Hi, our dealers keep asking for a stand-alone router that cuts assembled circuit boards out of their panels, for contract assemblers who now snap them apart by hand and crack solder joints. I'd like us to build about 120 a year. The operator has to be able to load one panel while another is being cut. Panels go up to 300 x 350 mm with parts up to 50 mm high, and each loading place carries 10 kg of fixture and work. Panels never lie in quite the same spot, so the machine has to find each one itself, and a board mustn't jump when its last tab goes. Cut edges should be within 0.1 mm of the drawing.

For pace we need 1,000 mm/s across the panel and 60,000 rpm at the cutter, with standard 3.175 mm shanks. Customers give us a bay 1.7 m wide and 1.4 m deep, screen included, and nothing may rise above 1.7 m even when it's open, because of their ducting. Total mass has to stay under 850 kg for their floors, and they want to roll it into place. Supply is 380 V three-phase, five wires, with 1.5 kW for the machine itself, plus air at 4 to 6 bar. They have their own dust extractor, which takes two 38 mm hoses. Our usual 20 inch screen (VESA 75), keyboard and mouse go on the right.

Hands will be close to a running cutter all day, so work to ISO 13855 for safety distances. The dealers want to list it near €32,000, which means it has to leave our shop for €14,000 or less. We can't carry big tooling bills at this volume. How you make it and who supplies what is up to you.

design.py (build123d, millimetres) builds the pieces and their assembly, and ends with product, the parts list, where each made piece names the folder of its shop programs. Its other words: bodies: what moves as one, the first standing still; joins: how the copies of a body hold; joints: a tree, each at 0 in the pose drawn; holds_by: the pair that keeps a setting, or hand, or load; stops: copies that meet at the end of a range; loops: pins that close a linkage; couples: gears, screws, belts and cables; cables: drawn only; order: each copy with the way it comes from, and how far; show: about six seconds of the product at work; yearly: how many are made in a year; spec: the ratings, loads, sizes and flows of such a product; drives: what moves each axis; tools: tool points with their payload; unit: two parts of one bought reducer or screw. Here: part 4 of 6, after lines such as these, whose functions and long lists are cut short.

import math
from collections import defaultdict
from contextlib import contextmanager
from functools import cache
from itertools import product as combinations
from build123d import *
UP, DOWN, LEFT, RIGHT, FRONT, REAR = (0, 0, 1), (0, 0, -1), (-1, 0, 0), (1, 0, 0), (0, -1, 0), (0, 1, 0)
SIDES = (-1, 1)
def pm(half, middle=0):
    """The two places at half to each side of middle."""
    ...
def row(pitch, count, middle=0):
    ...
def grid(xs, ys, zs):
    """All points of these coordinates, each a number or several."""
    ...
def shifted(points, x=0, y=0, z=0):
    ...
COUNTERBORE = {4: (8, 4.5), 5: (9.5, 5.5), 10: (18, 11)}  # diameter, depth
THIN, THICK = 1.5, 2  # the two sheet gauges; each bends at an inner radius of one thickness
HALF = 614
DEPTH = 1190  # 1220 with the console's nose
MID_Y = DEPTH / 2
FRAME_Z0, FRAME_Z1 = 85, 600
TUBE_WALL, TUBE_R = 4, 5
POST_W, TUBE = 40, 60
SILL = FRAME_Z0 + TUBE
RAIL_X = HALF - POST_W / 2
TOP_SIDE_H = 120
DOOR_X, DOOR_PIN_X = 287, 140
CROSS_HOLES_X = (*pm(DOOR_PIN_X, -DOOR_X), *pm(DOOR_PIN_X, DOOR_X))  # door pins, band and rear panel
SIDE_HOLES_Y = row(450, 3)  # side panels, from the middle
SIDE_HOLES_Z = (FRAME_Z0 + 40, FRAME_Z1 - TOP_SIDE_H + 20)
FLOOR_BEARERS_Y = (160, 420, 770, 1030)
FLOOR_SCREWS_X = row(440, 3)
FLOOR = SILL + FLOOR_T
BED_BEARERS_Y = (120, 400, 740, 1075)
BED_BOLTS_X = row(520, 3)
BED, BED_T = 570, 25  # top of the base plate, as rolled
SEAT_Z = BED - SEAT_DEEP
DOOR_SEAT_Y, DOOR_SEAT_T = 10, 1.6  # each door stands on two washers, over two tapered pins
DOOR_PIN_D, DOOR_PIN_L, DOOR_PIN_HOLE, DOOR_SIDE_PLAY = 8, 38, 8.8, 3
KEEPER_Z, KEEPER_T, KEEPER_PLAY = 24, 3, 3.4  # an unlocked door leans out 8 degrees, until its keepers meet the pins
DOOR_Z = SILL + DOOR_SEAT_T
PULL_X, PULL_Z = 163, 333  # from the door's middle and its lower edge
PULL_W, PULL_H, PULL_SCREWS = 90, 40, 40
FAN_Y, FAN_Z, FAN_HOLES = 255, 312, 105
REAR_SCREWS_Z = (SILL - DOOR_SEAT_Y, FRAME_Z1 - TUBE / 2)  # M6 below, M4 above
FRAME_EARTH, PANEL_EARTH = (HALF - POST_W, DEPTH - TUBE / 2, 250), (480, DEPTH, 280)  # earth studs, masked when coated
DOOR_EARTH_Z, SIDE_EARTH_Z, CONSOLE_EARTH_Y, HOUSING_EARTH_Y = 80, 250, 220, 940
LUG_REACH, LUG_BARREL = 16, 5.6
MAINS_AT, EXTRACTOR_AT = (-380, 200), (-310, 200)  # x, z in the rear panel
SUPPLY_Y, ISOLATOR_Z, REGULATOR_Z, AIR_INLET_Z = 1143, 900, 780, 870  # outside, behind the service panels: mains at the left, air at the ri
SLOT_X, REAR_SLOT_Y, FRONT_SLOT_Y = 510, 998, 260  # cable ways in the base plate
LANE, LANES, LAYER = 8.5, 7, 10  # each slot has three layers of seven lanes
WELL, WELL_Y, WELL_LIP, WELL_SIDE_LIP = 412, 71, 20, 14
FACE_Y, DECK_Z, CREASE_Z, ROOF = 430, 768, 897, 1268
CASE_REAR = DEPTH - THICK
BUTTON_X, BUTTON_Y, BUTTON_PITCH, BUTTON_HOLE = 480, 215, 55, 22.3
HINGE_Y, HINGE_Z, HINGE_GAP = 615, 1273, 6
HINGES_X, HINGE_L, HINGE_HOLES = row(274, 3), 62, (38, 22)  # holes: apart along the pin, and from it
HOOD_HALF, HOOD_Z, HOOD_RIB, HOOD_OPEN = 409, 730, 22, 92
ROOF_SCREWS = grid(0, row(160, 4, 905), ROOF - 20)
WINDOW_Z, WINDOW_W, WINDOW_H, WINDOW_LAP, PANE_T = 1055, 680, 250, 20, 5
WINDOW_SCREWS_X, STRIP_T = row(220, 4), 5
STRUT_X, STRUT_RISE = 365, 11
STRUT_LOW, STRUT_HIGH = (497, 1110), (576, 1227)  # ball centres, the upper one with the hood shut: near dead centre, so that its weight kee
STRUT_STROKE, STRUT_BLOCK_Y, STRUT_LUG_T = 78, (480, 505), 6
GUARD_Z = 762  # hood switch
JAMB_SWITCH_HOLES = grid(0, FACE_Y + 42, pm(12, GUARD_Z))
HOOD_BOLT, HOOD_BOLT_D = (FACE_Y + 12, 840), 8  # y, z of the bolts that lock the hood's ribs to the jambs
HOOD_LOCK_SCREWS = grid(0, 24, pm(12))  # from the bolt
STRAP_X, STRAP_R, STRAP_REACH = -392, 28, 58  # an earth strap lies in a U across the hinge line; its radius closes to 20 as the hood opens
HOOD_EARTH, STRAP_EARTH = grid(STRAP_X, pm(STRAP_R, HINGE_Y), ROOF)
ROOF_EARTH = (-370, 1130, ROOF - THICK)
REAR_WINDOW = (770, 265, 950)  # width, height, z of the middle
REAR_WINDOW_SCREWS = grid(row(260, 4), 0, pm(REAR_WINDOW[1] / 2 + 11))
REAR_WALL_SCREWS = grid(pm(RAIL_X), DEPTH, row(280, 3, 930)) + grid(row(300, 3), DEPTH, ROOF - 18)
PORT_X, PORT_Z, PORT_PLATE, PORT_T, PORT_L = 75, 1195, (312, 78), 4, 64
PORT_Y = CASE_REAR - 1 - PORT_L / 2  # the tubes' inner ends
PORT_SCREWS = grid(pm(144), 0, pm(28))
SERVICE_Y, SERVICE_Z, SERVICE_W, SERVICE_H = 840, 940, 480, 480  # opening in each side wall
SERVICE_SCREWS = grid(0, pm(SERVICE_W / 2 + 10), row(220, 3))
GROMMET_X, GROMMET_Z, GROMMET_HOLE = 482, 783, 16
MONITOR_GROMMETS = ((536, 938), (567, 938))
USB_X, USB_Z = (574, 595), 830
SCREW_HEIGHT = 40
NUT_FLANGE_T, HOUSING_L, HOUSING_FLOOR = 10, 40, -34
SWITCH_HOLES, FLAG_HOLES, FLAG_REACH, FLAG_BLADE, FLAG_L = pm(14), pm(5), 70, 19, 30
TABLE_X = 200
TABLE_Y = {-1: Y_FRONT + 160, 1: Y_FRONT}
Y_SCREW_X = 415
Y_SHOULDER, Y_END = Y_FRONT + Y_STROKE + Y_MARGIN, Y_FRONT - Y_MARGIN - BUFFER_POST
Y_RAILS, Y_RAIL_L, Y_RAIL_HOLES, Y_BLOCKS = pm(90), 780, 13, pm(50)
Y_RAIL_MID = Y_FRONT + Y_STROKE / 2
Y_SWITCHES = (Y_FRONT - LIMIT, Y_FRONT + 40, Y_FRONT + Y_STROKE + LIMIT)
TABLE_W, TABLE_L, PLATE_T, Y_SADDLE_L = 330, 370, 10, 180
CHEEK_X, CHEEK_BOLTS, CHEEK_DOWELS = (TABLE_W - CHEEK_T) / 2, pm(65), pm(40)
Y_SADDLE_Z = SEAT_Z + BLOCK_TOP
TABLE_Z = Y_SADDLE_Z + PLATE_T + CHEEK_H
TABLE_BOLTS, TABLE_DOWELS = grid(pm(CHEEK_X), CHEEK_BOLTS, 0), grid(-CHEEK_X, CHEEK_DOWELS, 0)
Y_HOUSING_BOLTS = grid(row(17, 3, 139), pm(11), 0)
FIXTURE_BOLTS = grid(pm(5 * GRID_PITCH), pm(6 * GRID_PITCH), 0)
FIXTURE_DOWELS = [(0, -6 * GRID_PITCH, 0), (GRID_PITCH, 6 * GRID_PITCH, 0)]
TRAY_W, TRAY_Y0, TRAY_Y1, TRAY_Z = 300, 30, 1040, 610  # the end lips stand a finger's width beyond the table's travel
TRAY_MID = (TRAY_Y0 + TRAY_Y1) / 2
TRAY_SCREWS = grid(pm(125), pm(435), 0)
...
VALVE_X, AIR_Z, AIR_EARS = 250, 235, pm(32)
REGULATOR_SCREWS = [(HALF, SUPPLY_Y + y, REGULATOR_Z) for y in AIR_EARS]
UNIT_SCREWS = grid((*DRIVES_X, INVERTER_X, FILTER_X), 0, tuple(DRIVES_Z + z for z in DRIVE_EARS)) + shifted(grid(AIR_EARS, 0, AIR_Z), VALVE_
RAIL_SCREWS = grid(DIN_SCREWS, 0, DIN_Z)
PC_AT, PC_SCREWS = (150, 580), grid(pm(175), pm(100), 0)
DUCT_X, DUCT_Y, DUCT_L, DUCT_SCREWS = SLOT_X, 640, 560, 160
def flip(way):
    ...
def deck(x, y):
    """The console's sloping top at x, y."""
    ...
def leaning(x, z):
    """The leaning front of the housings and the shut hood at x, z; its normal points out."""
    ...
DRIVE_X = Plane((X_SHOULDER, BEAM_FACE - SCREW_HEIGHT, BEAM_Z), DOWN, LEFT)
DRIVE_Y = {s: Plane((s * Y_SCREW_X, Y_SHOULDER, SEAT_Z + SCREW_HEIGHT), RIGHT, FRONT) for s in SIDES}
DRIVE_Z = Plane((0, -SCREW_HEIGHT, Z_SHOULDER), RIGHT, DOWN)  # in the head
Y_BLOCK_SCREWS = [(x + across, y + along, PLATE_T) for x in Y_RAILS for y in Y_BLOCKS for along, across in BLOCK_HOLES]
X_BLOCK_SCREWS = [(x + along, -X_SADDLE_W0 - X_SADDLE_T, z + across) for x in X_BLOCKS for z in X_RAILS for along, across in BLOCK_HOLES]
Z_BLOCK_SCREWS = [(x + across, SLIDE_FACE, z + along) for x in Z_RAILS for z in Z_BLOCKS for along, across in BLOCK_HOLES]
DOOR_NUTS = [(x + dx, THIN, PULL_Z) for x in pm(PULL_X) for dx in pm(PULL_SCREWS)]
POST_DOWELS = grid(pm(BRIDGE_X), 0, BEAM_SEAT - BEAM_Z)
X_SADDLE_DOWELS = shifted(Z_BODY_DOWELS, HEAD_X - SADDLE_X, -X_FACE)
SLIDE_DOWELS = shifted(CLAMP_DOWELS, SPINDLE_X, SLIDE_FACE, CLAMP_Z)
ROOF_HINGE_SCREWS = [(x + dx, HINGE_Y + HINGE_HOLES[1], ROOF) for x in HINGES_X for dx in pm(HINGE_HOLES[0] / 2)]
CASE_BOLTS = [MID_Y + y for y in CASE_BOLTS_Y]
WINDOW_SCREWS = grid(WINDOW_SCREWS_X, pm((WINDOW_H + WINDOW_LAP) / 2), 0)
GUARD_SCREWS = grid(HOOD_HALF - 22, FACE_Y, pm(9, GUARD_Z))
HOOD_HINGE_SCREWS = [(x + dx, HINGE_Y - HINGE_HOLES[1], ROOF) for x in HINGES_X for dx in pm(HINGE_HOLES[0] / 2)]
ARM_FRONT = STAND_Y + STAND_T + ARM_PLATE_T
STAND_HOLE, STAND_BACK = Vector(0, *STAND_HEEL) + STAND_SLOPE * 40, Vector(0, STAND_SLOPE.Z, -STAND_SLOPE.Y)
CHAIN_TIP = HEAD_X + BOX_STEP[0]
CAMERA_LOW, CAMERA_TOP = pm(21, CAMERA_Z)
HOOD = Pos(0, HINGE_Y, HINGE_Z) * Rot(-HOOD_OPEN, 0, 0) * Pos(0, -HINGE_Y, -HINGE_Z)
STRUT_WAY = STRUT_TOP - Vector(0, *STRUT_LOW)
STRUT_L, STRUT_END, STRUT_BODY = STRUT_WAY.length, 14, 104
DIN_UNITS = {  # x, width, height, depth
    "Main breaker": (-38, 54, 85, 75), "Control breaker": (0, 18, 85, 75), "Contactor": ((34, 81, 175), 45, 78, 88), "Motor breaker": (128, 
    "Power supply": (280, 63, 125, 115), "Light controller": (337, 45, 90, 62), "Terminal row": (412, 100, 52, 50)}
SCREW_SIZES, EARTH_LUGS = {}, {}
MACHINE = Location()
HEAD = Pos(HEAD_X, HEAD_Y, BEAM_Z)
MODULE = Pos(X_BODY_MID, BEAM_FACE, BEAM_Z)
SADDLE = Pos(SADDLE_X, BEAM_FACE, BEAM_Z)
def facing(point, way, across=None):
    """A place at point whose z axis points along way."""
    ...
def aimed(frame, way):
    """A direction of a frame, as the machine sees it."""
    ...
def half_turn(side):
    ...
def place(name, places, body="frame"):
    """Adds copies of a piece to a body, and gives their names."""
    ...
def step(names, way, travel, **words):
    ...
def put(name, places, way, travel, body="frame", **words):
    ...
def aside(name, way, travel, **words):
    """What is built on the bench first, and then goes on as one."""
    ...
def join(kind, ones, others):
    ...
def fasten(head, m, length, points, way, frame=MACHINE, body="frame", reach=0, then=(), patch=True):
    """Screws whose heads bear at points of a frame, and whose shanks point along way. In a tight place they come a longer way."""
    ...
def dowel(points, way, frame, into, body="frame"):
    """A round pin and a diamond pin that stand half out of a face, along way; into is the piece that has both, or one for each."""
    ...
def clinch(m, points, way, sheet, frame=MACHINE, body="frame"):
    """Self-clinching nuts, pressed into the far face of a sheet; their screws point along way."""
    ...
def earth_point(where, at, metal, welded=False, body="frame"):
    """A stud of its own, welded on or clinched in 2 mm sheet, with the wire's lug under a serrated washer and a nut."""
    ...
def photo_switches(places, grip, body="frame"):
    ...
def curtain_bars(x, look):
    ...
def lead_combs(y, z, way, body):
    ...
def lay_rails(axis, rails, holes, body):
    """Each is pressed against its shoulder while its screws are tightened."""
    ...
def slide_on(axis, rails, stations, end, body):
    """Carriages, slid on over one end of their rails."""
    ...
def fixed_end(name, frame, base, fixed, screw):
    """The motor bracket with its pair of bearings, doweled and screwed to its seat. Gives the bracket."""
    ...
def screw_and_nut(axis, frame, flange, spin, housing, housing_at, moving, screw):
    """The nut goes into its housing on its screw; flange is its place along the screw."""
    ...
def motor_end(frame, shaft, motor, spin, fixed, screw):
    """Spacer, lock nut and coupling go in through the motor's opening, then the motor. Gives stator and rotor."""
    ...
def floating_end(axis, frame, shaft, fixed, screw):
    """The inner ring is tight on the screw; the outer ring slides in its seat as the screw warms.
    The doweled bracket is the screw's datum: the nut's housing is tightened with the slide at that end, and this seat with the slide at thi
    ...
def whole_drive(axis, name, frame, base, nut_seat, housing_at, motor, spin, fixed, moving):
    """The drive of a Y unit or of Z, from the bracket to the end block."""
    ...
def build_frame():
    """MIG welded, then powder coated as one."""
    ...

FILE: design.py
def fit_electrics():
    put("Floor plate", Pos(0, 0, SILL), FRONT, DEPTH)
    fasten("Button", 4, 8, [p for p in grid(FLOOR_SCREWS_X, FLOOR_BEARERS_Y, FLOOR) if p[1] != FLOOR_BEARERS_Y[1]], DOWN)
    put("Cable duct", [Pos(x, DUCT_Y, FLOOR) for x in pm(DUCT_X)], FRONT, 950)
    fasten("Button", 4, 6, grid(pm(DUCT_X), pm(DUCT_SCREWS, DUCT_Y), FLOOR + 2), DOWN)
    for k, at in enumerate(E_STAYS):
        with aside(f"plate stay {k + 1}", DOWN, 20):
            clinch(6, [(0, E_STAY_T, -E_STAY_DROP)], REAR, put("Plate stay", Pos(at), DOWN, 10), Pos(at))
    fasten("Button", 6, 10, shifted(E_STAYS, 0, E_STAY_REACH, -E_STAY_T), UP)
    with aside("electrical plate", FRONT, 450, path=[[0, 0, 10], [0, -450, 0]]):
        plate = put("Electrical plate", Pos(0, E_PLATE_Y, FLOOR), FRONT, 10)
        clinch(4, shifted(UNIT_SCREWS + RAIL_SCREWS, y=E_PLATE_Y + THICK), REAR, plate)
        on_plate = lambda x, z: Pos(x, E_PLATE_Y, z)
        board = facing((BOARD_X, E_PLATE_Y - 6, BOARD_Z), FRONT, RIGHT)
        join("press", put("Board standoff", [board * Pos(x, y, -8) for x, y, _ in BOARD_HOLES], REAR, 12), plate)
        put("IO board", board, FRONT, 20)
        fasten("Button", 3, 6, shifted(BOARD_HOLES, z=BOARD_T), DOWN, board)
        rail = put("DIN rail", on_plate(DIN_X, DIN_Z), FRONT, 20)
        fasten("Button", 4, 6, shifted(RAIL_SCREWS, y=E_PLATE_Y - 1), REAR)
        for name, (xs, *_) in DIN_UNITS.items():
            join("snap", put(name, [on_plate(x, DIN_Z) for x in (xs if isinstance(xs, tuple) else (xs,))], FRONT, 20), rail)
        put("Servo drive", [on_plate(x, DRIVES_Z) for x in DRIVES_X], FRONT, 20)
        put("Spindle inverter", on_plate(INVERTER_X, DRIVES_Z), FRONT, 20)
        put("Mains filter", on_plate(FILTER_X, DRIVES_Z), FRONT, 20)
        put("Air valve", on_plate(VALVE_X, AIR_Z), FRONT, 20)
        fasten("Button", 4, 8, shifted(UNIT_SCREWS, y=E_PLATE_Y - 3), REAR)
    fasten("Button", 4, 10, grid(FLOOR_SCREWS_X, FLOOR_BEARERS_Y[1], FLOOR + THICK), DOWN)
    fasten("Button", 6, 10, shifted(E_STAYS, 0, -THICK, -E_STAY_DROP), REAR)
    put("Industrial PC", Pos(*PC_AT, FLOOR), RIGHT, 700, path=[[0, 0, 60], [700, 0, 0]])  # it is serviced through the right side panel
    fasten("Button", 4, 6, shifted(PC_SCREWS, *PC_AT, FLOOR + 2), DOWN)


def build_bed():
    put("Black band", Pos(0, 1, FRAME_Z1), UP, 70)
    fasten("Button", 4, 6, grid(CROSS_HOLES_X, THIN + 1 + TUBE / 2, FRAME_Z1), DOWN)
    with aside("bed", UP, 70):
        bed = put("Base plate", Pos(0, 0, BED), UP, 10)
        join("glue", put("Bed seal", Pos(0, 0, BED), UP, 10), bed)
    fasten("Cap", 10, 30, grid(BED_BOLTS_X, BED_BEARERS_Y, BED - COUNTERBORE[10][1]), DOWN)
    join("press", put("Slot liner", [Pos(p) for p in grid(pm(SLOT_X), (FRONT_SLOT_Y, REAR_SLOT_Y), BED)], UP, 30), bed)
    with aside("divider", UP, 20):
        join("weld", put("Divider", MACHINE, UP, 10), put("Divider cap", Pos(0, sum(DIVIDER_Y) / 2, CURTAIN_TOP), UP, 10))
        for s in SIDES:
            curtain_bars(s * DIVIDER_T / 2, s)
    fasten("Button", 5, 12, shifted(DIVIDER_SCREWS, z=DIVIDER_T), DOWN)
    return bed


def load_work(at, table):
    """A nest on a fixture, with a panel under its plate."""
    top = at * Pos(0, 0, NEST_T)
    with aside("nest", UP, 20):
        nest = put("Nest", at, UP, 10, table)
        join("press", put("Nest pin", [top * Pos(x, y, WORK_PIN_PROUD - WORK_PIN_L) for x, y, _ in WORK_PINS], UP, 12, table), nest)
        join("glue", put("Nest magnet", [top * Pos(x, y, -NEST_MAGNET[1] - 0.1) for x, y, _ in WORK_MAGNETS], UP, 10, table), nest)
    fasten("Cap", 4, 16, shifted(NEST_SCREWS, z=-NEST_SINK), DOWN, top, table, patch=False)
    panel = put("Circuit panel", top, UP, 10, table)
    join("rests", panel, nest)
    join("rests", put("Hold down plate", top * Pos(0, 0, BOARD_T), UP, 10, table), panel)  # the magnets draw it down through the boards


def build_y_unit(side, bed):
    name = "Y1" if side < 0 else "Y2"
    table, x, y = name + " table", side * TABLE_X, TABLE_Y[side]
    rails = lay_rails("Y", [Pos(x + dx, Y_RAIL_MID, SEAT_Z) * Rot(0, 0, 90) for dx in Y_RAILS], Y_RAIL_HOLES, "frame")
    slide_on("Y", rails, [y + dy - Y_RAIL_MID for dy in Y_BLOCKS], Y_RAIL_L / 2, table)
    photo_switches([Pos(x, at, BED) * Rot(0, 0, 90) for at in Y_SWITCHES], 8)
    drive = whole_drive("Y", name, Location(DRIVE_Y[side]), bed, Y_SHOULDER - y + HOUSING_L / 2, Pos(side * Y_SCREW_X, y, SEAT_Z + SCREW_HEIGHT) * half_turn(side), "Servo", -90 * side, "frame", table)
    saddle = Pos(x, y, Y_SADDLE_Z) * half_turn(side)
    with aside(name + " saddle", UP, 80):
        plate = put("Y saddle", saddle, UP, 10, table)
        dowel(shifted(TABLE_DOWELS, z=PLATE_T), UP, saddle, plate, table)
        put("Y flag", saddle, DOWN, 10, table)
        fasten("Cap", 3, 8, grid(14, FLAG_HOLES, -THIN), UP, saddle, table)
    fasten("Cap", 4, 10, shifted(Y_BLOCK_SCREWS, z=-COUNTERBORE[4][1]), DOWN, saddle, table)
    fasten("Cap", 5, 16, shifted(Y_HOUSING_BOLTS, z=PLATE_T - COUNTERBORE[5][1]), DOWN, saddle, table)
    put("Tray standoff", [Pos(p) for p in shifted(TRAY_SCREWS, x, TRAY_MID, BED)], UP, 20)
    put("Dust tray", Pos(x, TRAY_MID, TRAY_Z), UP, 60)
    fasten("Button", 5, 10, shifted(TRAY_SCREWS, x, TRAY_MID, TRAY_Z + THIN), DOWN)
    cover, inward = Pos(0, Y_COVER_MID, BED) * half_turn(side), (-side, 0, 0)
    screws = [(side * wall, at, z) for wall, at, z in CURTAIN_PLATE_SCREWS]
    with aside(name + " cover", UP, 90):
        clinch(4, shifted(screws, -side * THICK), inward, put("Y cover", cover, UP, 10))
    fasten("Button", 4, 8, shifted(Y_COVER_SCREWS, z=THICK), DOWN, cover)
    with aside(name + " receivers", UP, 60):
        put("Curtain plate", Pos(side * (Y_COVER_X1 + DIVIDER_T / 2) - DIVIDER_T / 2, 0, 0), UP, 10)
        curtain_bars(side * Y_COVER_X1, -side)
    fasten("Button", 4, 8, shifted(screws, side * DIVIDER_T), inward)
    cheeks = put("Table cheek", [saddle * Pos(dx, 0, PLATE_T) for dx in pm(CHEEK_X)], UP, 50, table)
    top = Pos(x, y, TABLE_Z) * half_turn(side)
    dowel(TABLE_DOWELS, UP, top, cheeks[:1], table)
    plate = put("Table", top, UP, 20, table)
    fasten("Cap", 5, 40, shifted(TABLE_BOLTS, z=PLATE_T - COUNTERBORE[5][1]), DOWN, top, table)
    fixture = top * Pos(0, 0, PLATE_T)
    dowel(FIXTURE_DOWELS, UP, fixture, plate, table)
    put("Grid fixture", fixture, UP, 20, table)
    fasten("Cap", 5, 12, shifted(FIXTURE_BOLTS, z=PLATE_T - COUNTERBORE[5][1]), DOWN, fixture, table)
    if side > 0:
        load_work(fixture * Pos(0, WORK_Y, PLATE_T), table)
    return drive


def build_bridge(bed):
    caps, top = [], BEAM_SEAT - SEAT_Z
    for s in SIDES:
        foot = Pos(s * BRIDGE_X, BEAM_Y, SEAT_Z)
        dowel(BRIDGE_DOWELS, UP, foot, bed)
        with aside(f"bridge post {s + 3 >> 1}", UP, 30):
            plate = put("Bridge foot", foot, UP, 10)
            column = put("Bridge column", foot * Pos(0, 0, top / 2), UP, 10)
            caps += put("Bridge cap", foot * Pos(0, 0, top - BRIDGE_PLATE_T), UP, 10)
            join("weld", plate + caps[-1:], column)
        fasten("Cap", 10, 30, shifted(BRIDGE_FOOT_BOLTS, z=BRIDGE_PLATE_T), DOWN, foot)
    middle = Pos(0, BEAM_Y, BEAM_Z)
    dowel(POST_DOWELS, UP, middle, caps)
    beam = put("Beam", middle, UP, 20)
    for s in SIDES:
        fasten("Cap", 8, 20, shifted(BRIDGE_CAP_BOLTS, s * BRIDGE_X, BEAM_Y, BEAM_SEAT + BEAM_WALL - BEAM_SKIM), DOWN)
        join("press", put("Beam plug", Pos(s * BEAM_HALF, BEAM_Y, BEAM_Z) * half_turn(s), (s, 0, 0), 20), beam)  # it holds by oversize ribs
    return beam


def build_x_module(beam):
    frame, half = Location(DRIVE_X), X_BODY_L / 2
    ends = {1: MODULE * Pos(half, 0, 0), -1: MODULE * Pos(-half, 0, 0) * Rot(0, 180, 0)}

    def end_plate(s):
        put("X end plate", ends[s], (s, 0, 0), 30)
        fasten("Cap", 5, 16, shifted(X_END_BOLTS, X_END_T - COUNTERBORE[5][1]), LEFT, ends[s])
        put("Buffer", ends[s] * facing((0, -X_SADDLE_W0 - X_SADDLE_T / 2, 0), LEFT), (-s, 0, 0), 10)

    dowel(X_BODY_DOWELS, FRONT, MODULE, beam)
    put("X body", MODULE, FRONT, 20)
    fasten("Button", 6, 12, X_BODY_BOLTS, REAR, MODULE)
    rails = lay_rails("X", [MODULE * facing((0, -X_SEAT, z), FRONT, RIGHT) for z in X_RAILS], X_RAIL_HOLES, "frame")
    left, right = (SADDLE_X + x - X_BODY_MID for x in X_BLOCKS)
    slide_on("X", rails, [right], -X_RAIL_L / 2, "carriage")
    end_plate(1)
    fixed_end("X", frame, beam, "frame", "X screw")
    with aside("X screw and nut", LEFT, 1100):
        shaft, nut = screw_and_nut("X", frame, X_SHOULDER - SADDLE_X - X_HOUSING[0], 90, "X nut housing", SADDLE, "carriage", "X screw")
    slide_on("X", rails, [left], -X_RAIL_L / 2, "carriage")
    end_plate(-1)
    floating_end("X", frame, shaft, "frame", "X screw")
    motor = motor_end(frame, shaft, "Servo", 90, "frame", "X screw")
    saddle = put("X saddle", SADDLE, FRONT, 40, "carriage")
    fasten("Cap", 4, 12, shifted(X_BLOCK_SCREWS, y=COUNTERBORE[4][1]), REAR, SADDLE, "carriage")
    fasten("Cap", 4, 16, shifted(X_HOUSING_BOLTS, y=COUNTERBORE[4][1] - X_SADDLE_W0 - X_SADDLE_T), REAR, SADDLE, "carriage")
    put("X cover strip", MODULE * Pos(0, -X_END_H, 0), FRONT, 30)
    fasten("Button", 4, 12, grid(pm(half + X_END_T / 2), -X_END_H - 5, X_STRIP_SCREWS), REAR, MODULE)
    for at in (MODULE, MODULE * Rot(0, 180, 0)):
        put("X side cover", at, FRONT, 100)
        fasten("Button", 4, 10, shifted(X_COVER_SCREWS, z=THIN), DOWN, at)
    photo_switches([MODULE * Pos(x, -X_SWITCH_W, X_BODY_HALF + THIN) for x in X_SWITCHES], 10)
    put("Chain post", [Pos(x, BEAM_Y, BEAM_Z + BEAM_H / 2) for x in pm(CHAIN_POST_X)], UP, 20)
    with aside("chain tray", UP, 20):
        tray = Pos(0, BEAM_Y, CHAIN_TRAY_Z)
        sheet = put("Chain tray", tray, UP, 10)
        clinch(4, grid(CHAIN_END_X - 12, CHAIN_POST_BOLTS, 0), DOWN, sheet, tray)
        earth_point("chain tray", tray * facing((CHAIN_TRAY_EARTH[0], CHAIN_TRAY_HALF, CHAIN_TRAY_EARTH[1]), REAR, RIGHT), sheet)
    fasten("Cap", 5, 50, shifted(grid(pm(CHAIN_POST_X), CHAIN_POST_BOLTS, THICK), 0, BEAM_Y, CHAIN_TRAY_Z), DOWN)
    return saddle, {"motor": motor, "unit": shaft + nut}


def build_z_unit(saddle):
    dowel(X_SADDLE_DOWELS, FRONT, SADDLE, saddle, "carriage")
    body = put("Z body", HEAD, FRONT, 20, "carriage")
    fasten("Cap", 5, 16, shifted(Z_BODY_BOLTS, y=COUNTERBORE[5][1]), REAR, HEAD, "carriage")
    flag = HEAD * facing((X_FLAG, Z_FLOOR_T, X_FLAG_Z), REAR, LEFT)
    put("Switch flag", flag, UP, 40, "carriage")
    fasten("Cap", 3, 8, grid(FLAG_HOLES, 14, THIN), DOWN, flag, "carriage")
    lead_combs(Z_FLOOR_T, COMB_Z[0], REAR, "carriage")
    rails = lay_rails("Z", [HEAD * facing((x, -Z_SEAT, Z_RAIL_MID), FRONT, UP) for x in Z_RAILS], Z_RAIL_HOLES, "carriage")
    slide_on("Z", rails, [z - Z_RAIL_MID for z in Z_BLOCKS], Z_RAIL_L / 2, "Z slide")
    photo_switches([HEAD * facing((-Z_HALF, SLIDE_BACK + FLAG_REACH - THIN / 2, z), LEFT, UP) for z in Z_SWITCHES], 8, "carriage")
    return whole_drive("Z", "Z", HEAD * Location(DRIVE_Z), body, Z_SHOULDER - Z_NUT + HOUSING_L / 2, HEAD * Pos(0, -SCREW_HEIGHT, Z_NUT), "Brake servo", 180, "carriage", "Z slide")


def build_head():
    slide = "Z slide"
    station, axis = HEAD * Pos(STATION_X, 0, 0), HEAD * Pos(SPINDLE_X, SPINDLE_Y, 0)
    clamp_at = axis * Pos(0, 0, CLAMP_Z)
    with aside("slide", FRONT, 120, path=[[-15, 0, 0], [0, -120, 0]]):
        plate = put("Z slide", HEAD, FRONT, 10, slide)
        dowel(SLIDE_DOWELS, FRONT, HEAD, plate, slide)
        clamp = put("Spindle clamp", clamp_at, FRONT, 20, slide)
        fasten("Cap", 5, 20, shifted(CLAMP_BOLTS, SPINDLE_X, SLIDE_BACK, CLAMP_Z), FRONT, HEAD, slide)
        with aside("light shroud", FRONT, 20):
            clinch(4, shifted(SHROUD_SCREWS, y=SLIDE_FACE - THICK), FRONT, put("Light shroud", station, FRONT, 10, slide), station, slide)
        fasten("Button", 4, 16, shifted(SHROUD_SCREWS, y=SLIDE_BACK), FRONT, station, slide)
        stays = []
        for s, name in ((-1, "Left hose stay"), (1, "Right hose stay")):
            stays += put(name, HEAD * Pos(0, SLIDE_BACK, 0), REAR, 20, slide)
            fasten("Button", 4, 16, grid(STAY_X[s], SLIDE_BACK + STAY_T, STAY_SCREWS_Z), FRONT, HEAD, slide)
        flag = HEAD * facing((-Z_HALF - 11 - FLAG_BLADE, SLIDE_BACK, Z_FLAG), REAR, DOWN)
        put("Switch flag", flag, REAR, 20, slide)
        fasten("Cap", 3, 8, grid(FLAG_HOLES, 14, THIN), DOWN, flag, slide)
    fasten("Cap", 4, 12, shifted(Z_BLOCK_SCREWS, y=COUNTERBORE[4][1]), REAR, HEAD, slide)
    fasten("Cap", 5, 16, shifted(Z_HOUSING_BOLTS, 0, SLIDE_FACE + COUNTERBORE[5][1], Z_NUT), REAR, HEAD, slide)
    body, rotor = place("Spindle body", axis, slide), place("Spindle rotor", axis, "spindle")
    step(body + rotor + place("Spindle cap", axis, slide) + place("Spindle plug", axis, slide), FRONT, 60)
    join("clamp", clamp + put("Clamp cap", clamp_at, FRONT, 30, slide), body)
    fasten("Cap", 4, 25, shifted(CLAMP_SCREWS, y=CLAMP_FACE + COUNTERBORE[4][1]), REAR, clamp_at, slide)
    shoe_at, brush_at = axis * Pos(0, 0, CLAMP_BOTTOM), axis * Pos(0, 0, SHOE_BOTTOM)
    with aside("dust shoe", DOWN, 45):
        spigots = put("Dust shoe", shoe_at, DOWN, 10, slide)
        magnets = put("Shoe magnet", [shoe_at * Pos(p) for p in SHOE_MAGNETS], DOWN, 10, slide)
        join("glue", magnets, spigots)
    fasten("Button", 4, 12, shifted(SHOE_SCREWS, y=-SHOE_TAB_T), REAR, shoe_at, slide)
    join("clamp", put("Router bit", axis * Pos(0, 0, BIT_TIP), DOWN, 30, "spindle"), rotor)  # a collet, closed by its nut
    brush = place("Brush back", brush_at, slide)
    step(brush + place("Brush ring", brush_at, slide), DOWN, 40)
    join("magnet", brush, magnets)
    with aside("camera station", UP, 160):
        view = station * Pos(0, CAMERA_Y, 0)
        clinch(3, grid(pm(9), STATION_FACE + THIN, IONISER_Z), REAR, put("Camera housing", station, FRONT, 10, slide), station, slide)
        with aside("camera lid", REAR, 60):
            clinch(3, shifted([LID_SCREW], y=2 * THIN), REAR, put("Camera lid", station, REAR, 10, slide), station, slide)
        put("Camera", view, REAR, 60, slide)
        fasten("Button", 3, 6, shifted(CAMERA_SCREWS, y=STATION_FACE) + [LID_SCREW], REAR, station, slide)
        with aside("lens and light", DOWN, 40):
            put("Lens", view * Pos(0, 0, CAMERA_LOW), DOWN, 10, slide)
            put("Ring light", view * Pos(0, 0, CAMERA_LOW - 64), DOWN, 10, slide)
    fasten("Button", 4, 10, shifted(STATION_SCREWS, y=SLIDE_FACE - THIN), REAR, station, slide)
    lead_combs(SLIDE_FACE, COMB_Z[1], FRONT, slide)
    put("Ioniser", station * Pos(0, STATION_FACE, IONISER_Z), FRONT, 20, slide)
    fasten("Cap", 3, 25, grid(pm(9), STATION_FACE - 21, IONISER_Z), REAR, station, slide)
    spigots = put("Suction nozzle", HEAD * Pos(HOSE_WAY[-1][0][0], SPINDLE_Y, 0), FRONT, 90, slide) + spigots
    put("Thumb screw", HEAD * facing((THUMB_SCREW[0], SLIDE_FACE - 52, THUMB_SCREW[1]), FRONT), FRONT, 65, slide)
    for s, name, spigot, stay in zip(SIDES, ("Left dust hose", "Right dust hose"), spigots, stays):
        x, z = HOSE_WAY[s][0]
        with aside(name.lower(), UP, 45):
            hose = put(name, HEAD * Pos(0, SPINDLE_Y, 0), UP, 10, slide)
            join("clamp", hose, put("Hose clip", HEAD * Pos(x, SPINDLE_Y, z + 7), DOWN, 20, slide))
        join("press", hose, [spigot])  # pushed on and squeezed by its clip
        join("snap", hose, [stay])
    for s in SIDES:
        put("Head side plate", HEAD * Pos(s * (Z_HALF + SIDE_PLATE_T / 2), 0, 0), UP, 200, "carriage")
        fasten("Button", 5, 20, shifted(SIDE_PLATE_BOLTS, s * (Z_HALF + SIDE_PLATE_T)), (-s, 0, 0), HEAD, "carriage")
    chain_screws = shifted(grid(BOX_STEP[0], CHAIN_POST_BOLTS, 0), 0, *CHAIN_TOP)
    with aside("cable box", UP, 90):
        sheet = put("Cable box", HEAD, UP, 10, "carriage")
        clinch(4, shifted(chain_screws, THICK), RIGHT, sheet, HEAD, "carriage")
        for k, (at, way) in enumerate(zip(BOX_EARTHS, (REAR, FRONT))):
            earth_point(("cable box", k), HEAD * facing(at, LEFT, way), sheet, body="carriage")
        join("snap", put("Hose grommet", [HEAD * facing((x, BOX_Y[1] + 2 * THICK, z), REAR) for x, z in HANGERS], REAR, 10, "carriage"), sheet)
    for s in SIDES:
        fasten("Button", 4, 10, shifted(BOX_SCREWS, s * BOX_HALF), (-s, 0, 0), HEAD, "carriage")
    with aside("head cover", FRONT, 70):
        earth_point("head cover", HEAD * facing(COVER_EARTH, REAR, RIGHT), put("Head cover", HEAD, FRONT, 10, "carriage"), True, "carriage")
    fasten("Button", 4, 8, shifted(COVER_SCREWS, y=-THIN), REAR, HEAD, "carriage")
    put("Chain run", Pos(0, BEAM_Y, CHAIN_Z), UP, 40)
    put("Chain end", Pos(CHAIN_TIP, BEAM_Y, CHAIN_Z + 2 * CHAIN_R), LEFT, 20, "carriage")
    fasten("Button", 4, 8, shifted(grid(CHAIN_END_X - 12, CHAIN_POST_BOLTS, THICK + 3), 0, BEAM_Y, CHAIN_TRAY_Z), DOWN)
    fasten("Button", 4, 8, shifted(chain_screws, -3), RIGHT, HEAD, "carriage")
    return body + rotor


REGULATOR, ISOLATOR = Pos(HALF, SUPPLY_Y, REGULATOR_Z) * Rot(0, 0, 90), facing((-HALF, SUPPLY_Y, ISOLATOR_Z), LEFT, REAR)


def build_housings():
    """Each side housing is TIG welded, ground flush and coated, and slides in over its end of the bridge."""
    stops = []
    for s, hand in zip(SIDES, ("Left", "Right")):
        inward = (-s, 0, 0)
        with aside(f"{hand.lower()} housing", (s, 0, 0), 300):
            wall = put(f"{hand} side wall", MACHINE, inward, 10)
            clinch(6, grid(s * RAIL_X, CASE_BOLTS[2:], FRAME_Z1 + THICK), UP, wall)
            clinch(4, shifted(SERVICE_SCREWS, s * (HALF - THICK), SERVICE_Y, SERVICE_Z), inward, wall)
            clinch(4, [(x, CASE_REAR - THICK, z) for x, _, z in REAR_WALL_SCREWS if x == s * RAIL_X], FRONT, wall)
            earth_point(("housing", s), facing((s * RAIL_X, HOUSING_EARTH_Y, FRAME_Z1 + THICK), UP, REAR), wall)
            skin = put(f"{hand} shoulder", MACHINE, inward, 60)
            if s > 0:
                backing = Location(leaning(ARM_X, MONITOR_Z).offset(-THICK))
                join("weld", put("Arm backing plate", backing, aimed(backing, DOWN), 20), skin)
            with aside(f"{hand.lower()} jamb", inward, 20):
                jamb = put("Jamb", Pos(s * (WELL + THICK / 2), 0, 0), inward, 10)
                clinch(4, shifted(ROOF_SCREWS, s * (WELL + THICK)), (s, 0, 0), jamb)
            stops += put("Hood stop", Pos(s * (WELL - 7), 0, 0), inward, 20)
            bracket = put("Strut bracket", Pos(s * (STRUT_X + STRUT_RISE), *STRUT_LOW) * Rot(0, 90 - 90 * s, 0), inward, 30)
            join("weld", skin, wall + jamb)
            join("weld", jamb, stops[-1:] + bracket)
            join("snap", put("Grommet", facing((s * GROMMET_X, FACE_Y, GROMMET_Z), FRONT), FRONT, 10), skin)
            lock = Pos(s * (WELL + THICK), *HOOD_BOLT) * Rot(0, 90 - 90 * s, 0)
            put("Hood lock", lock, (s, 0, 0), 20)
            fasten("Button", 4, 10, shifted(HOOD_LOCK_SCREWS, -THICK), RIGHT, lock)
            if s > 0:
                outward = aimed(Location(leaning(0, 0)), UP)
                join("snap", put("Monitor grommet", [Location(leaning(*at)) for at in MONITOR_GROMMETS], outward, 10), skin)
                join("snap", put("USB socket", [Pos(x, FACE_Y, USB_Z) for x in USB_X], FRONT, 30), skin)
                put("Hood switch", Pos(WELL, FACE_Y + 42, GUARD_Z), inward, 20)
                fasten("Button", 4, 10, shifted(JAMB_SWITCH_HOLES, WELL + THICK), LEFT)
                clinch(4, shifted(REGULATOR_SCREWS, -THICK), LEFT, wall)
                put("Air regulator", REGULATOR, RIGHT, 20)
                fasten("Button", 4, 8, shifted(REGULATOR_SCREWS, 3), LEFT)
                put("Air inlet", facing((HALF, SUPPLY_Y, AIR_INLET_Z), RIGHT), RIGHT, 20)
                put("Air inlet nut", facing((HALF - THICK, SUPPLY_Y, AIR_INLET_Z), LEFT), LEFT, 20)
            else:
                put("Isolator knob", ISOLATOR, LEFT, 20)
                put("Isolator body", ISOLATOR, RIGHT, 20)
        fasten("Washer", 6, 12, grid(s * RAIL_X, CASE_BOLTS[2:], FRAME_Z1 - TUBE_WALL), UP, reach=TOP_SIDE_H + 20, then=[(s * 60, 0, 0)])
    with aside("roof", UP, 50):
        roof = put("Roof", MACHINE, UP, 10)
        clinch(4, [(x, CASE_REAR - THICK, z) for x, _, z in REAR_WALL_SCREWS if abs(x) < WELL], FRONT, roof)
        earth_point("roof", facing(ROOF_EARTH, DOWN, FRONT), roof)
        earth_point("strap", facing(STRAP_EARTH, UP, RIGHT), roof)
    for s in SIDES:
        fasten("Button", 4, 6, shifted(ROOF_SCREWS, s * (WELL - THICK)), (s, 0, 0), reach=20, then=[(0, 0, -30), (0, 560, 0)])
    return stops


def build_console():
    with aside("console", FRONT, 450):
        skin = put("Console skin", MACHINE, UP, 10)
        for s, hand in zip(SIDES, ("Left", "Right")):
            cheek = put(f"{hand} console cheek", MACHINE, (s, 0, 0), 50)
            join("weld", cheek, skin)
            clinch(6, grid(s * RAIL_X, CASE_BOLTS[:2], FRAME_Z1 + THICK), UP, cheek)
        earth_point("console", facing((RAIL_X, CONSOLE_EARTH_Y, FRAME_Z1 + THICK), UP, REAR), cheek)
        for s in SIDES:
            plate = Location(deck(s * BUTTON_X, BUTTON_Y))
            up = aimed(plate, UP)
            put("Button plate", plate, up, 10)
            for y, kind, cap in zip(row(BUTTON_PITCH, 3), ("Button", "Button", "Emergency stop"), ("Start cap", "Reset cap", "Emergency stop head")):
                at = plate * Pos(0, y, THIN)
                step(place(f"{kind} body", at) + place(cap, at), up, 25)
                put(f"{kind} contacts", at, flip(up), 25)
    for s in SIDES:
        fasten("Washer", 6, 12, grid(s * RAIL_X, CASE_BOLTS[:2], FRAME_Z1 - TUBE_WALL), UP, reach=TOP_SIDE_H + 20, then=[(s * 60, 0, 0)])
    return skin


def build_hood():
    window = HOOD * Location(leaning(0, WINDOW_Z))
    inward = aimed(window, DOWN)
    with aside("hood", UP, 80):
        skin = put("Hood skin", HOOD, UP, 10, "hood")
        ribs = [put("Hood rib", HOOD * Pos(s * (HOOD_HALF - THIN / 2), 0, 0), (s, 0, 0), 10, "hood")[0] for s in SIDES]
        lugs = put("Strut lug", [HOOD * Pos(x, *STRUT_HIGH) for x in pm(STRUT_X + STRUT_RISE + STRUT_LUG_T / 2)], aimed(HOOD, DOWN), 40, "hood")
        join("weld", ribs + lugs, skin)
        earth_point("hood", HOOD * facing(HOOD_EARTH, UP, RIGHT), skin, True, "hood")
        put("Hood window", window * Pos(0, 0, -THIN - PANE_T), inward, 30, "hood")
        put("Window strip", [window * Pos(0, y, -THIN - PANE_T - STRIP_T) for y in pm((WINDOW_H + WINDOW_LAP) / 2)], inward, 30, "hood")
        fasten("Button", 4, 12, WINDOW_SCREWS, DOWN, window, "hood")
        put("Hood switch magnet", HOOD * Pos(GUARD_SCREWS[0][0], FACE_Y + THIN, GUARD_Z), aimed(HOOD, REAR), 30, "hood")
        fasten("Button", 4, 10, GUARD_SCREWS, REAR, HOOD, "hood")
        for x in HINGES_X:
            pin = Pos(x, HINGE_Y, HINGE_Z)
            step(place("Hinge roof leaf", pin) + place("Hinge hood leaf", HOOD * pin, "hood"), REAR, 40)
        fasten("Button", 4, 10, shifted(HOOD_HINGE_SCREWS, z=3), DOWN, HOOD, "hood")
        put("M4 nut", [HOOD * facing(p, DOWN) for p in shifted(HOOD_HINGE_SCREWS, z=-THIN)], aimed(HOOD, DOWN), 10, "hood")
    fasten("Button", 4, 10, shifted(ROOF_HINGE_SCREWS, z=3), DOWN)
    put("M4 nut", [facing(p, DOWN) for p in shifted(ROOF_HINGE_SCREWS, z=-THICK)], DOWN, 45, path=[(0, 0, -45), (0, 600, 0)])
    for s, hand in zip(SIDES, ("left", "right")):
        at = facing((s * (STRUT_X + STRUT_RISE), *STRUT_LOW), (-s, 0, 0), STRUT_WAY)
        tube, piston = f"{hand} strut tube", f"{hand} strut rod"
        parts = place("Ball stud", at) + place("Ball stud", at * Pos(STRUT_L, 0, 0), "hood") + place("Gas spring tube", at, tube) + place("Gas spring rod", at, piston)
        if s < 0:
            parts += place("Strut sleeve", at, piston) + place("Strut collar", at, piston)
        step(parts, (-s, 0, 0), 20)
    return ribs

def build_monitor_station(console):
    wall = Location(leaning(ARM_X, MONITOR_Z))
    with aside("monitor station", FRONT, 60):
        plates = put("Arm wall plate", wall, FRONT, 10)
        tube = put("Arm tube", Pos(ARM_X, ARM_FRONT, MONITOR_Z), FRONT, 20)
        join("weld", tube, plates + put("Arm front plate", Pos(MONITOR_X, STAND_Y + STAND_T, MONITOR_Z), FRONT, 20))
        stand = put("Monitor stand", Pos(MONITOR_X, 0, 0), FRONT, 20)
        join("snap", put("Stand grommet", Pos(MONITOR_X, 0, 0) * facing(STAND_HOLE, STAND_BACK), aimed(MACHINE, STAND_BACK), 12), stand)
        tray = put("Keyboard tray", Pos(0, 0, KEY_TRAY_Z), UP, 20)
        shelf = put("Mouse shelf", Pos(0, 0, SHELF_Z), DOWN, 20)
        join("snap", put("Shelf grommet", facing(MOUSE_GROMMET, REAR), REAR, 10), shelf)
        for length, screws in zip((8, 12), KEY_TRAY_SCREWS):
            fasten("Button", 4, length, shifted(screws, z=THICK), DOWN)
        put("Monitor", Pos(MONITOR_X, MONITOR_Y, MONITOR_Z), FRONT, 30)
        fasten("Cap", 4, 16, shifted(VESA, MONITOR_X, ARM_FRONT, MONITOR_Z), FRONT)
    fasten("Button", 6, 12, shifted(ARM_BOLTS, z=-THICK - ARM_BACKING_T), UP, wall, reach=20, then=[(0, 400, 0), (130, 0, 0)])
    join("rests", put("Keyboard", Pos(*KEYBOARD_AT, KEY_TRAY_Z + THICK), UP, 30), tray)
    join("rests", put("Mouse", Pos(*MOUSE_AT, SHELF_Z + SHELF_T), FRONT, 160), shelf)
    gun = place("Blow gun", BLOW_GUN)
    step(gun + place("Blow gun nozzle", BLOW_GUN), UP, 10)
    join("rests", gun, console)


KEYBOARD_AT, MOUSE_AT = (MONITOR_X + 9, 258), (sum(SHELF_X) / 2 + 12, 262)
BLOW_GUN = Location(deck(526, 372)) * Rot(0, 0, -48)
LOCKS = [facing((x, 0, DOOR_Z + PULL_Z), FRONT, UP) for x in pm(DOOR_X)]


def close_up():
    """Doors, rear wall and panels. The doors have no hinges: unlocked, they lean out on their pins, and lift off."""
    seats = grid(CROSS_HOLES_X, DOOR_SEAT_Y, SILL)
    put("Door seat", [Pos(p) for p in seats], UP, 10)
    put("Door pin", [Pos(p) for p in shifted(seats, z=DOOR_SEAT_T)], UP, 10)
    for k, (x, lock) in enumerate(zip(pm(DOOR_X), LOCKS)):
        door, body = Pos(x, 0, DOOR_Z), f"lock {k + 1}"
        with aside(f"door {k + 1}", FRONT, 60, path=[[0, 0, DOOR_PIN_L + 2], [0, -60, 0]], turn={"at": [x, DOOR_SEAT_Y - 6, DOOR_Z], "axis": RIGHT, "angle": 5}):
            leaf = put("Door", door, FRONT, 10)
            join("weld", put("Door keeper", [door * Pos(dx, DOOR_SEAT_Y, KEEPER_Z) for dx in pm(DOOR_PIN_X)], REAR, 30), leaf)
            clinch(3, DOOR_NUTS, REAR, leaf, door)
            earth_point(("door", SIDES[k]), door * facing((0, THIN, DOOR_EARTH_Z), REAR, DOWN), leaf, True)
            for dx in pm(PULL_X):
                pull = door * Pos(dx, 0, PULL_Z)
                step(place("Door pull", pull) + place("Pull liner", pull), FRONT, 25)
                fasten("Button", 3, 6, grid(pm(PULL_SCREWS), -2.5, 0), REAR, pull)
            step(place("Lock barrel", lock) + place("Lock plug", lock, body), FRONT, 35)
            put("Lock nut", lock, REAR, 30)
        put("Lock cam", lock, REAR, 20, body, path=[(0, 20, 0), (0, 0, -150), (0, 60, 0), (1.3 * x, 0, 0)])
    inside = Pos(0, CASE_REAR, 0)
    with aside("rear wall", REAR, 60):
        put("Rear wall", inside, REAR, 10)
        put("Rear pane", inside * Pos(0, 0, REAR_WINDOW[2]), FRONT, 20)
        put("Rear window frame", inside * Pos(0, -PANE_T, REAR_WINDOW[2]), FRONT, 20)
        fasten("Button", 4, 12, shifted(REAR_WINDOW_SCREWS, 0, DEPTH, REAR_WINDOW[2]), FRONT)
        with aside("hose ports", FRONT, 50):
            plate = put("Port plate", inside * Pos(0, 0, PORT_Z), FRONT, 10)
            tubes = put("Port tube", [facing((x, PORT_Y + PORT_L / 2, PORT_Z), REAR) for x in pm(PORT_X)], FRONT, 50)
            join("weld", tubes, plate)
        fasten("Button", 4, 6, shifted(PORT_SCREWS, 0, DEPTH, PORT_Z), FRONT)
    fasten("Washer", 4, 8, REAR_WALL_SCREWS, FRONT)
    for k, (x, tube) in enumerate(zip(pm(PORT_X), tubes)):
        at = facing((x, PORT_Y, PORT_Z), REAR, RIGHT)
        with aside(f"hose end {k + 1}", FRONT, 35, path=[(0, -35, 0), (0, 0, 8), (0, -1200, 0)]):
            cuff = put("Port cuff", at, FRONT, 10)
            join("clamp", cuff, put("Hose clip", at * Pos(0, 0, 8), FRONT, 20))
        join("press", cuff, [tube])  # pushed on by hand, then squeezed onto the tube by its clip
    with aside("rear panel", REAR, 80):
        panel = put("Rear panel", Pos(0, DEPTH, 0), REAR, 10)
        earth_point("rear panel", facing(PANEL_EARTH, FRONT, DOWN), panel)
        for x, z in (MAINS_AT, EXTRACTOR_AT):
            put("Mains gland", facing((x, DEPTH + THICK, z), REAR), REAR, 20)
            put("Mains gland nut", facing((x, DEPTH, z), FRONT), FRONT, 20)
    for m, length, z in zip((6, 4), (10, 6), REAR_SCREWS_Z):
        fasten("Button", m, length, grid(CROSS_HOLES_X, DEPTH + THICK, z), FRONT)
    for s, vent in zip(SIDES, ("Outlet filter", "Cabinet fan")):
        side, outward = Pos(s * HALF, MID_Y, 0) * half_turn(s), (s, 0, 0)
        with aside(f"side panel {s + 3 >> 1}", outward, 50):
            earth_point(("side panel", s), side * facing((0, 0, SIDE_EARTH_Z), LEFT, DOWN), put("Side panel", side, outward, 10))
            put(vent, side * Pos(0, FAN_Y, FAN_Z), flip(outward), 20)
            fasten("Button", 4, 10, grid(THICK, pm(FAN_HOLES / 2, FAN_Y), pm(FAN_HOLES / 2, FAN_Z)), LEFT, side)
        fasten("Button", 4, 6, grid(THICK, SIDE_HOLES_Y, SIDE_HOLES_Z), LEFT, side)
        service = Pos(s * HALF, SERVICE_Y, SERVICE_Z) * half_turn(s)
        put("Service panel", service, outward, 20)
        fasten("Button", 4, 6, shifted(SERVICE_SCREWS, THIN), LEFT, service)


build_frame()
fit_electrics()
BASE = build_bed()
AXES = {"Y1": build_y_unit(-1, BASE), "Y2": build_y_unit(1, BASE)}
X_SADDLE, AXES["X"] = build_x_module(build_bridge(BASE))
AXES["Z"] = build_z_unit(X_SADDLE)
SPINDLE = build_head()
HOOD_STOPS = build_housings()
CONSOLE = build_console()
HOOD_RIBS = build_hood()
build_monitor_station(CONSOLE)
close_up()


# ================================================================ cables
def lead(d, finish, *legs):
    """A cable along the corners of its legs, each (body, points); corners are rounded to four diameters where there is room, or to a fourth number."""
    corners = [(body, Vector(p[:3]), p[3] if len(p) > 3 else 4 * d) for body, points in legs for p in points]
    runs = [b[1] - a[1] for a, b in zip(corners, corners[1:])]
    ways = [r.normalized() for r in runs]
    marks = [(*corners[0][:2], ways[0])]
    for k in range(1, len(runs)):
        (body, at, radius), turn = corners[k], math.radians(ways[k - 1].get_angle(ways[k]))
        if turn < 0.02:
            marks.append((body, at, ways[k]))
            continue
        reach = min(radius * math.tan(turn / 2), runs[k - 1].length * (0.9 if k == 1 else 0.5), runs[k].length * (0.9 if k == len(runs) - 1 else 0.5))
        crown = at + (ways[k] - ways[k - 1]).normalized() * reach * math.tan(turn / 4)
        for mark in ((body, at - ways[k - 1] * reach, ways[k - 1]), (body, crown, (ways[k - 1] + ways[k]).normalized()), (body, at + ways[k] * reach, ways[k])):
            if (mark[1] - marks[-1][1]).length > 1:
                marks.append(mark)
    marks.append((*corners[-1][:2], ways[-1]))
    return {"d": d, "finish": finish, "through": [[body, [round(v, 1) for v in at], [round(v, 3) for v in way]] for body, at, way in marks]}


POWER, SIGNAL, AIR, EARTH = "black rubber", "dark grey plastic", "blue plastic", "#7fae2a plastic"
SOCKET_Y, SOCKET_Z = MONITOR_Y + 28, MONITOR_Z - 95  # the monitor's sockets face down


def drive_plug(x, k, deep=140):
    return x, E_PLATE_Y - deep - 10, DRIVES_Z + row(36, 4)[k]


def din_plug(name, dx=0, dz=0, k=0):
    x, _, _, deep = DIN_UNITS[name]
    return (x[k] if isinstance(x, tuple) else x) + dx, E_PLATE_Y - deep, DIN_Z + dz


def board_plug(name, dx=0):
    x, z = BOARD_PLUGS[name]
    return BOARD_X + x + dx, E_PLATE_Y - 6 - BOARD_T - 9, BOARD_Z + z


def pc_plug(k):
    return PC_AT[0] + 165, PC_AT[1] + 22 * k - 100, FLOOR + 100


def riser(side, lane, slot_y):
    """Where a lane passes the base plate."""
    return row(LANE, LANES, side * SLOT_X)[lane % LANES], row(LAYER, 3, slot_y)[lane // LANES]


def rear_loom(plug, side, lane):
    """From a plug in the cabinet down to the floor, along a duct, and to the foot of the rise through the rear slot."""
    (x, y), z = riser(side, lane, REAR_SLOT_Y), FLOOR + 32 - 9 * (lane // 7)
    if plug[1] > E_PLATE_Y:
        return [plug, (x, plug[1], plug[2]), (x, plug[1] + 120, z + 30), (x, y, z + 30)]
    out = 205 - LANE * (lane % 7) - 60 * (lane // 7) * 0.5
    return [plug, (plug[0], out, plug[2]), (plug[0], out, z), (x, out, z), (x, y, z)]


def front_loom(plug, side, lane):
    x, y = riser(side, lane, FRONT_SLOT_Y)
    if plug[1] > E_PLATE_Y:
        return [plug, (x, plug[1], plug[2]), (x, y, plug[2] + 40)]
    out, z = 190 - LANE * lane, 425 + 6 * (lane % 7)
    return [plug, (plug[0], out, plug[2]), (plug[0], out, z), (x, out, z), (x, y, z)]


def patch(d, finish, a, b, out):
    """A lead between two plugs at the front of the electrical plate."""
    return lead(d, finish, ("frame", [a, (a[0], out, a[2]), (b[0], out, b[2]), b]))


def in_head(*points):
    return [(p[0] + HEAD_X, p[1] + HEAD_Y, p[2] + BEAM_Z, *p[3:]) for p in points]


def through_chain(d, finish, plug, lane, k, carriage, slide=()):
    """Up behind the beam, through lane k of the chain, and on into the head."""
    x, y = riser(1, lane, REAR_SLOT_Y)
    across, up = (10 * (k % 4 - 1.5), 4.5 * (1 if k < 4 else -1)) if k < 8 else (0, 0)
    low, high, radius = CHAIN_Z + up, CHAIN_Z + 2 * CHAIN_R - up, CHAIN_R - up
    inside = (HEAD_X + carriage[0][0], BEAM_Y + across, high)
    return lead(d, finish, ("frame", rear_loom(plug, 1, lane) + [(x, y, low), (x, BEAM_Y + across, low), (CHAIN_END_X, BEAM_Y + across, low), (CHAIN_STILL + 5, BEAM_Y + across, low)]),
                ("carriage", [(CHAIN_LOOP_X - radius, BEAM_Y + across, low, radius), (CHAIN_LOOP_X - radius, BEAM_Y + across, high, radius), inside] + in_head(*carriage)), ("Z slide", in_head(*slide)))


def to_slide(d, finish, plug, lane, k, side, *end):
    """Down behind the Z body, up through a comb, and in an arch of 72 radius over to the comb on the slide. Each lead rolls in a plane of its own."""
    x, rear, front = side * (COMB_X + COMB_WAYS[d]), Z_FLOOR_T + COMB_HIGH, SLIDE_FACE - COMB_HIGH
    radius, dip, low, top = (rear - front) / 2, rear + 56, COMB_Z[0] - 43, 277
    entry = x + LEAD_SWING if side < 0 else x
    return through_chain(d, finish, plug, lane, k, [(entry, dip, CHAIN_TOP[1]), (x, dip, low, 28), (x, rear, low, 28), (x, rear, top, radius)], [(x, front, top, radius), (x, front, COMB_Z[1] - 14), *end])


def earth_wires():
    """One from the terminal row to each stud; those of the doors and panels lie slack on the floor. Straps go on to the head cover and the hood."""
    def from_lug(where, reach):
        return [tuple((EARTH_LUGS[where] * Pos(x, 0, LUG_BARREL / 2)).position) for x in (reach, LUG_REACH)]

    def along_floor(k, side):
        plug, x, z = din_plug("Terminal row", 6 * k - 24, -12), side * (DUCT_X + 44), FLOOR + 6 + 4 * k
        return [plug, (plug[0], 105, plug[2]), (plug[0], 105, z), (x, 105, z)]

    ways = [along_floor(0, 1) + [(DUCT_X + 44, 1040, FLOOR + 6)] + from_lug("frame", 60), along_floor(1, 1) + [(DUCT_X + 44, 1100, FLOOR + 10)] + from_lug("rear panel", 80)]
    x, y = riser(1, 1, FRONT_SLOT_Y)
    ways.append(front_loom(din_plug("Terminal row", 30, -12), 1, 1) + [(x, y, FRAME_Z1 + 30), (RAIL_X - 25, y + 45, FRAME_Z1 + 25)] + from_lug("console", 70))
    for k, s in enumerate(SIDES):
        (x, y), door = riser(s, 3, REAR_SLOT_Y), from_lug(("door", s), 50)
        ways += [along_floor(2 + k, s) + [(s * (DUCT_X + 44), MID_Y - 80, FLOOR + 14)] + from_lug(("side panel", s), 70),
                 along_floor(4 + k, s) + [(s * (DUCT_X + 44), 70, FLOOR + 8), (s * DOOR_X, 70, FLOOR + 8)] + door,
                 rear_loom(din_plug("Terminal row", 12 + 6 * k, -12), s, 3) + [(x, y, FRAME_Z1 + 30), (s * (RAIL_X - 25), y + 25, FRAME_Z1 + 25)] + from_lug(("housing", s), 70)]
    x, y = riser(1, 18, REAR_SLOT_Y)
    ways.append(rear_loom(din_plug("Terminal row", -30, -12), 1, 18) + [(x, y, CHAIN_Z)] + from_lug("chain tray", 60))
    x, y = riser(-1, 4, REAR_SLOT_Y)
    ways.append(rear_loom(din_plug("Terminal row", -36, -12), -1, 4) + [(x, y, 680), (-540, 1090, 720), (-540, 1090, 1190), (ROOF_EARTH[0], 1050, 1190)] + from_lug("roof", 70))
    box_lug = shifted(from_lug(("cable box", 0), 35), -HEAD_X, -HEAD_Y, -BEAM_Z)
    (roof_turn, roof_lug), (hood_turn, hood_lug) = (from_lug(where, STRAP_REACH) for where in ("strap", "hood"))
    return [*[lead(3.8, EARTH, ("frame", way)) for way in ways],
            through_chain(3.8, EARTH, din_plug("Terminal row", 36, -12), 16, 8, box_lug),
            lead(3.8, EARTH, ("carriage", from_lug(("cable box", 1), 40)[::-1] + in_head((66, -20, 330), (66, -50, 305), (66, COVER_FACE + 5, 305)) + from_lug("head cover", 40))),
            lead(3.8, POWER, ("frame", [roof_lug, (*roof_turn, STRAP_R)]), ("hood", [(*hood_turn, STRAP_R), hood_lug]))]


def button_lead(side, k, lane, plug, across=0):
    """From a plug in the cabinet to the contacts of a side's start (0), reset (1) or stop button (2)."""
    end, (x, y) = deck(side * BUTTON_X, BUTTON_Y).from_local_coords((across, row(BUTTON_PITCH, 3)[k], -46)), riser(side, lane, FRONT_SLOT_Y)
    return lead(5, SIGNAL, ("frame", front_loom(plug, side, lane) + [(x, y, 615), (end.X, end.Y + 3, 665), tuple(end)]))


def curtain_leads(side):
    """Each receiver has its own lead to the safety relay; the two senders share their 24 V."""
    (length, (middle, height), _), (_, (slot_y, slot_z), _) = CURTAINS.values()
    inner, outer = side * (DIVIDER_T + CURTAIN_T) / 2, side * (Y_COVER_X1 - CURTAIN_T / 2)
    front, rear, low = middle - length / 2 + 5, middle + length / 2 - 15, height - CURTAIN_W / 2
    ends = ([(outer + side * 30, front, 645), (outer, front, 645), (outer, front, low)],
            [(outer + side * 45, 515, slot_z), (outer, 515, slot_z), (outer, slot_y + CURTAIN_W / 2, slot_z)],
            [(side * 490, front, BED + 12), (inner, front, BED + 12), (inner, front, low)])
    plugs = (din_plug("Safety relay", 12, 12 * side), din_plug("Safety relay", 18, 12 * side), din_plug("Terminal row", -26 + 3 * side, 12))
    runs = [lead(4, SIGNAL, ("frame", front_loom(plug, side, 14 + k) + [(*riser(side, 14 + k, FRONT_SLOT_Y), BED + 35), *end])) for k, (plug, end) in enumerate(zip(plugs, ends))]
    return runs + [lead(4, SIGNAL, ("frame", [(inner, rear, low), (inner, rear, slot_z - 10), (inner, slot_y - CURTAIN_W / 2, slot_z - 10)]))]
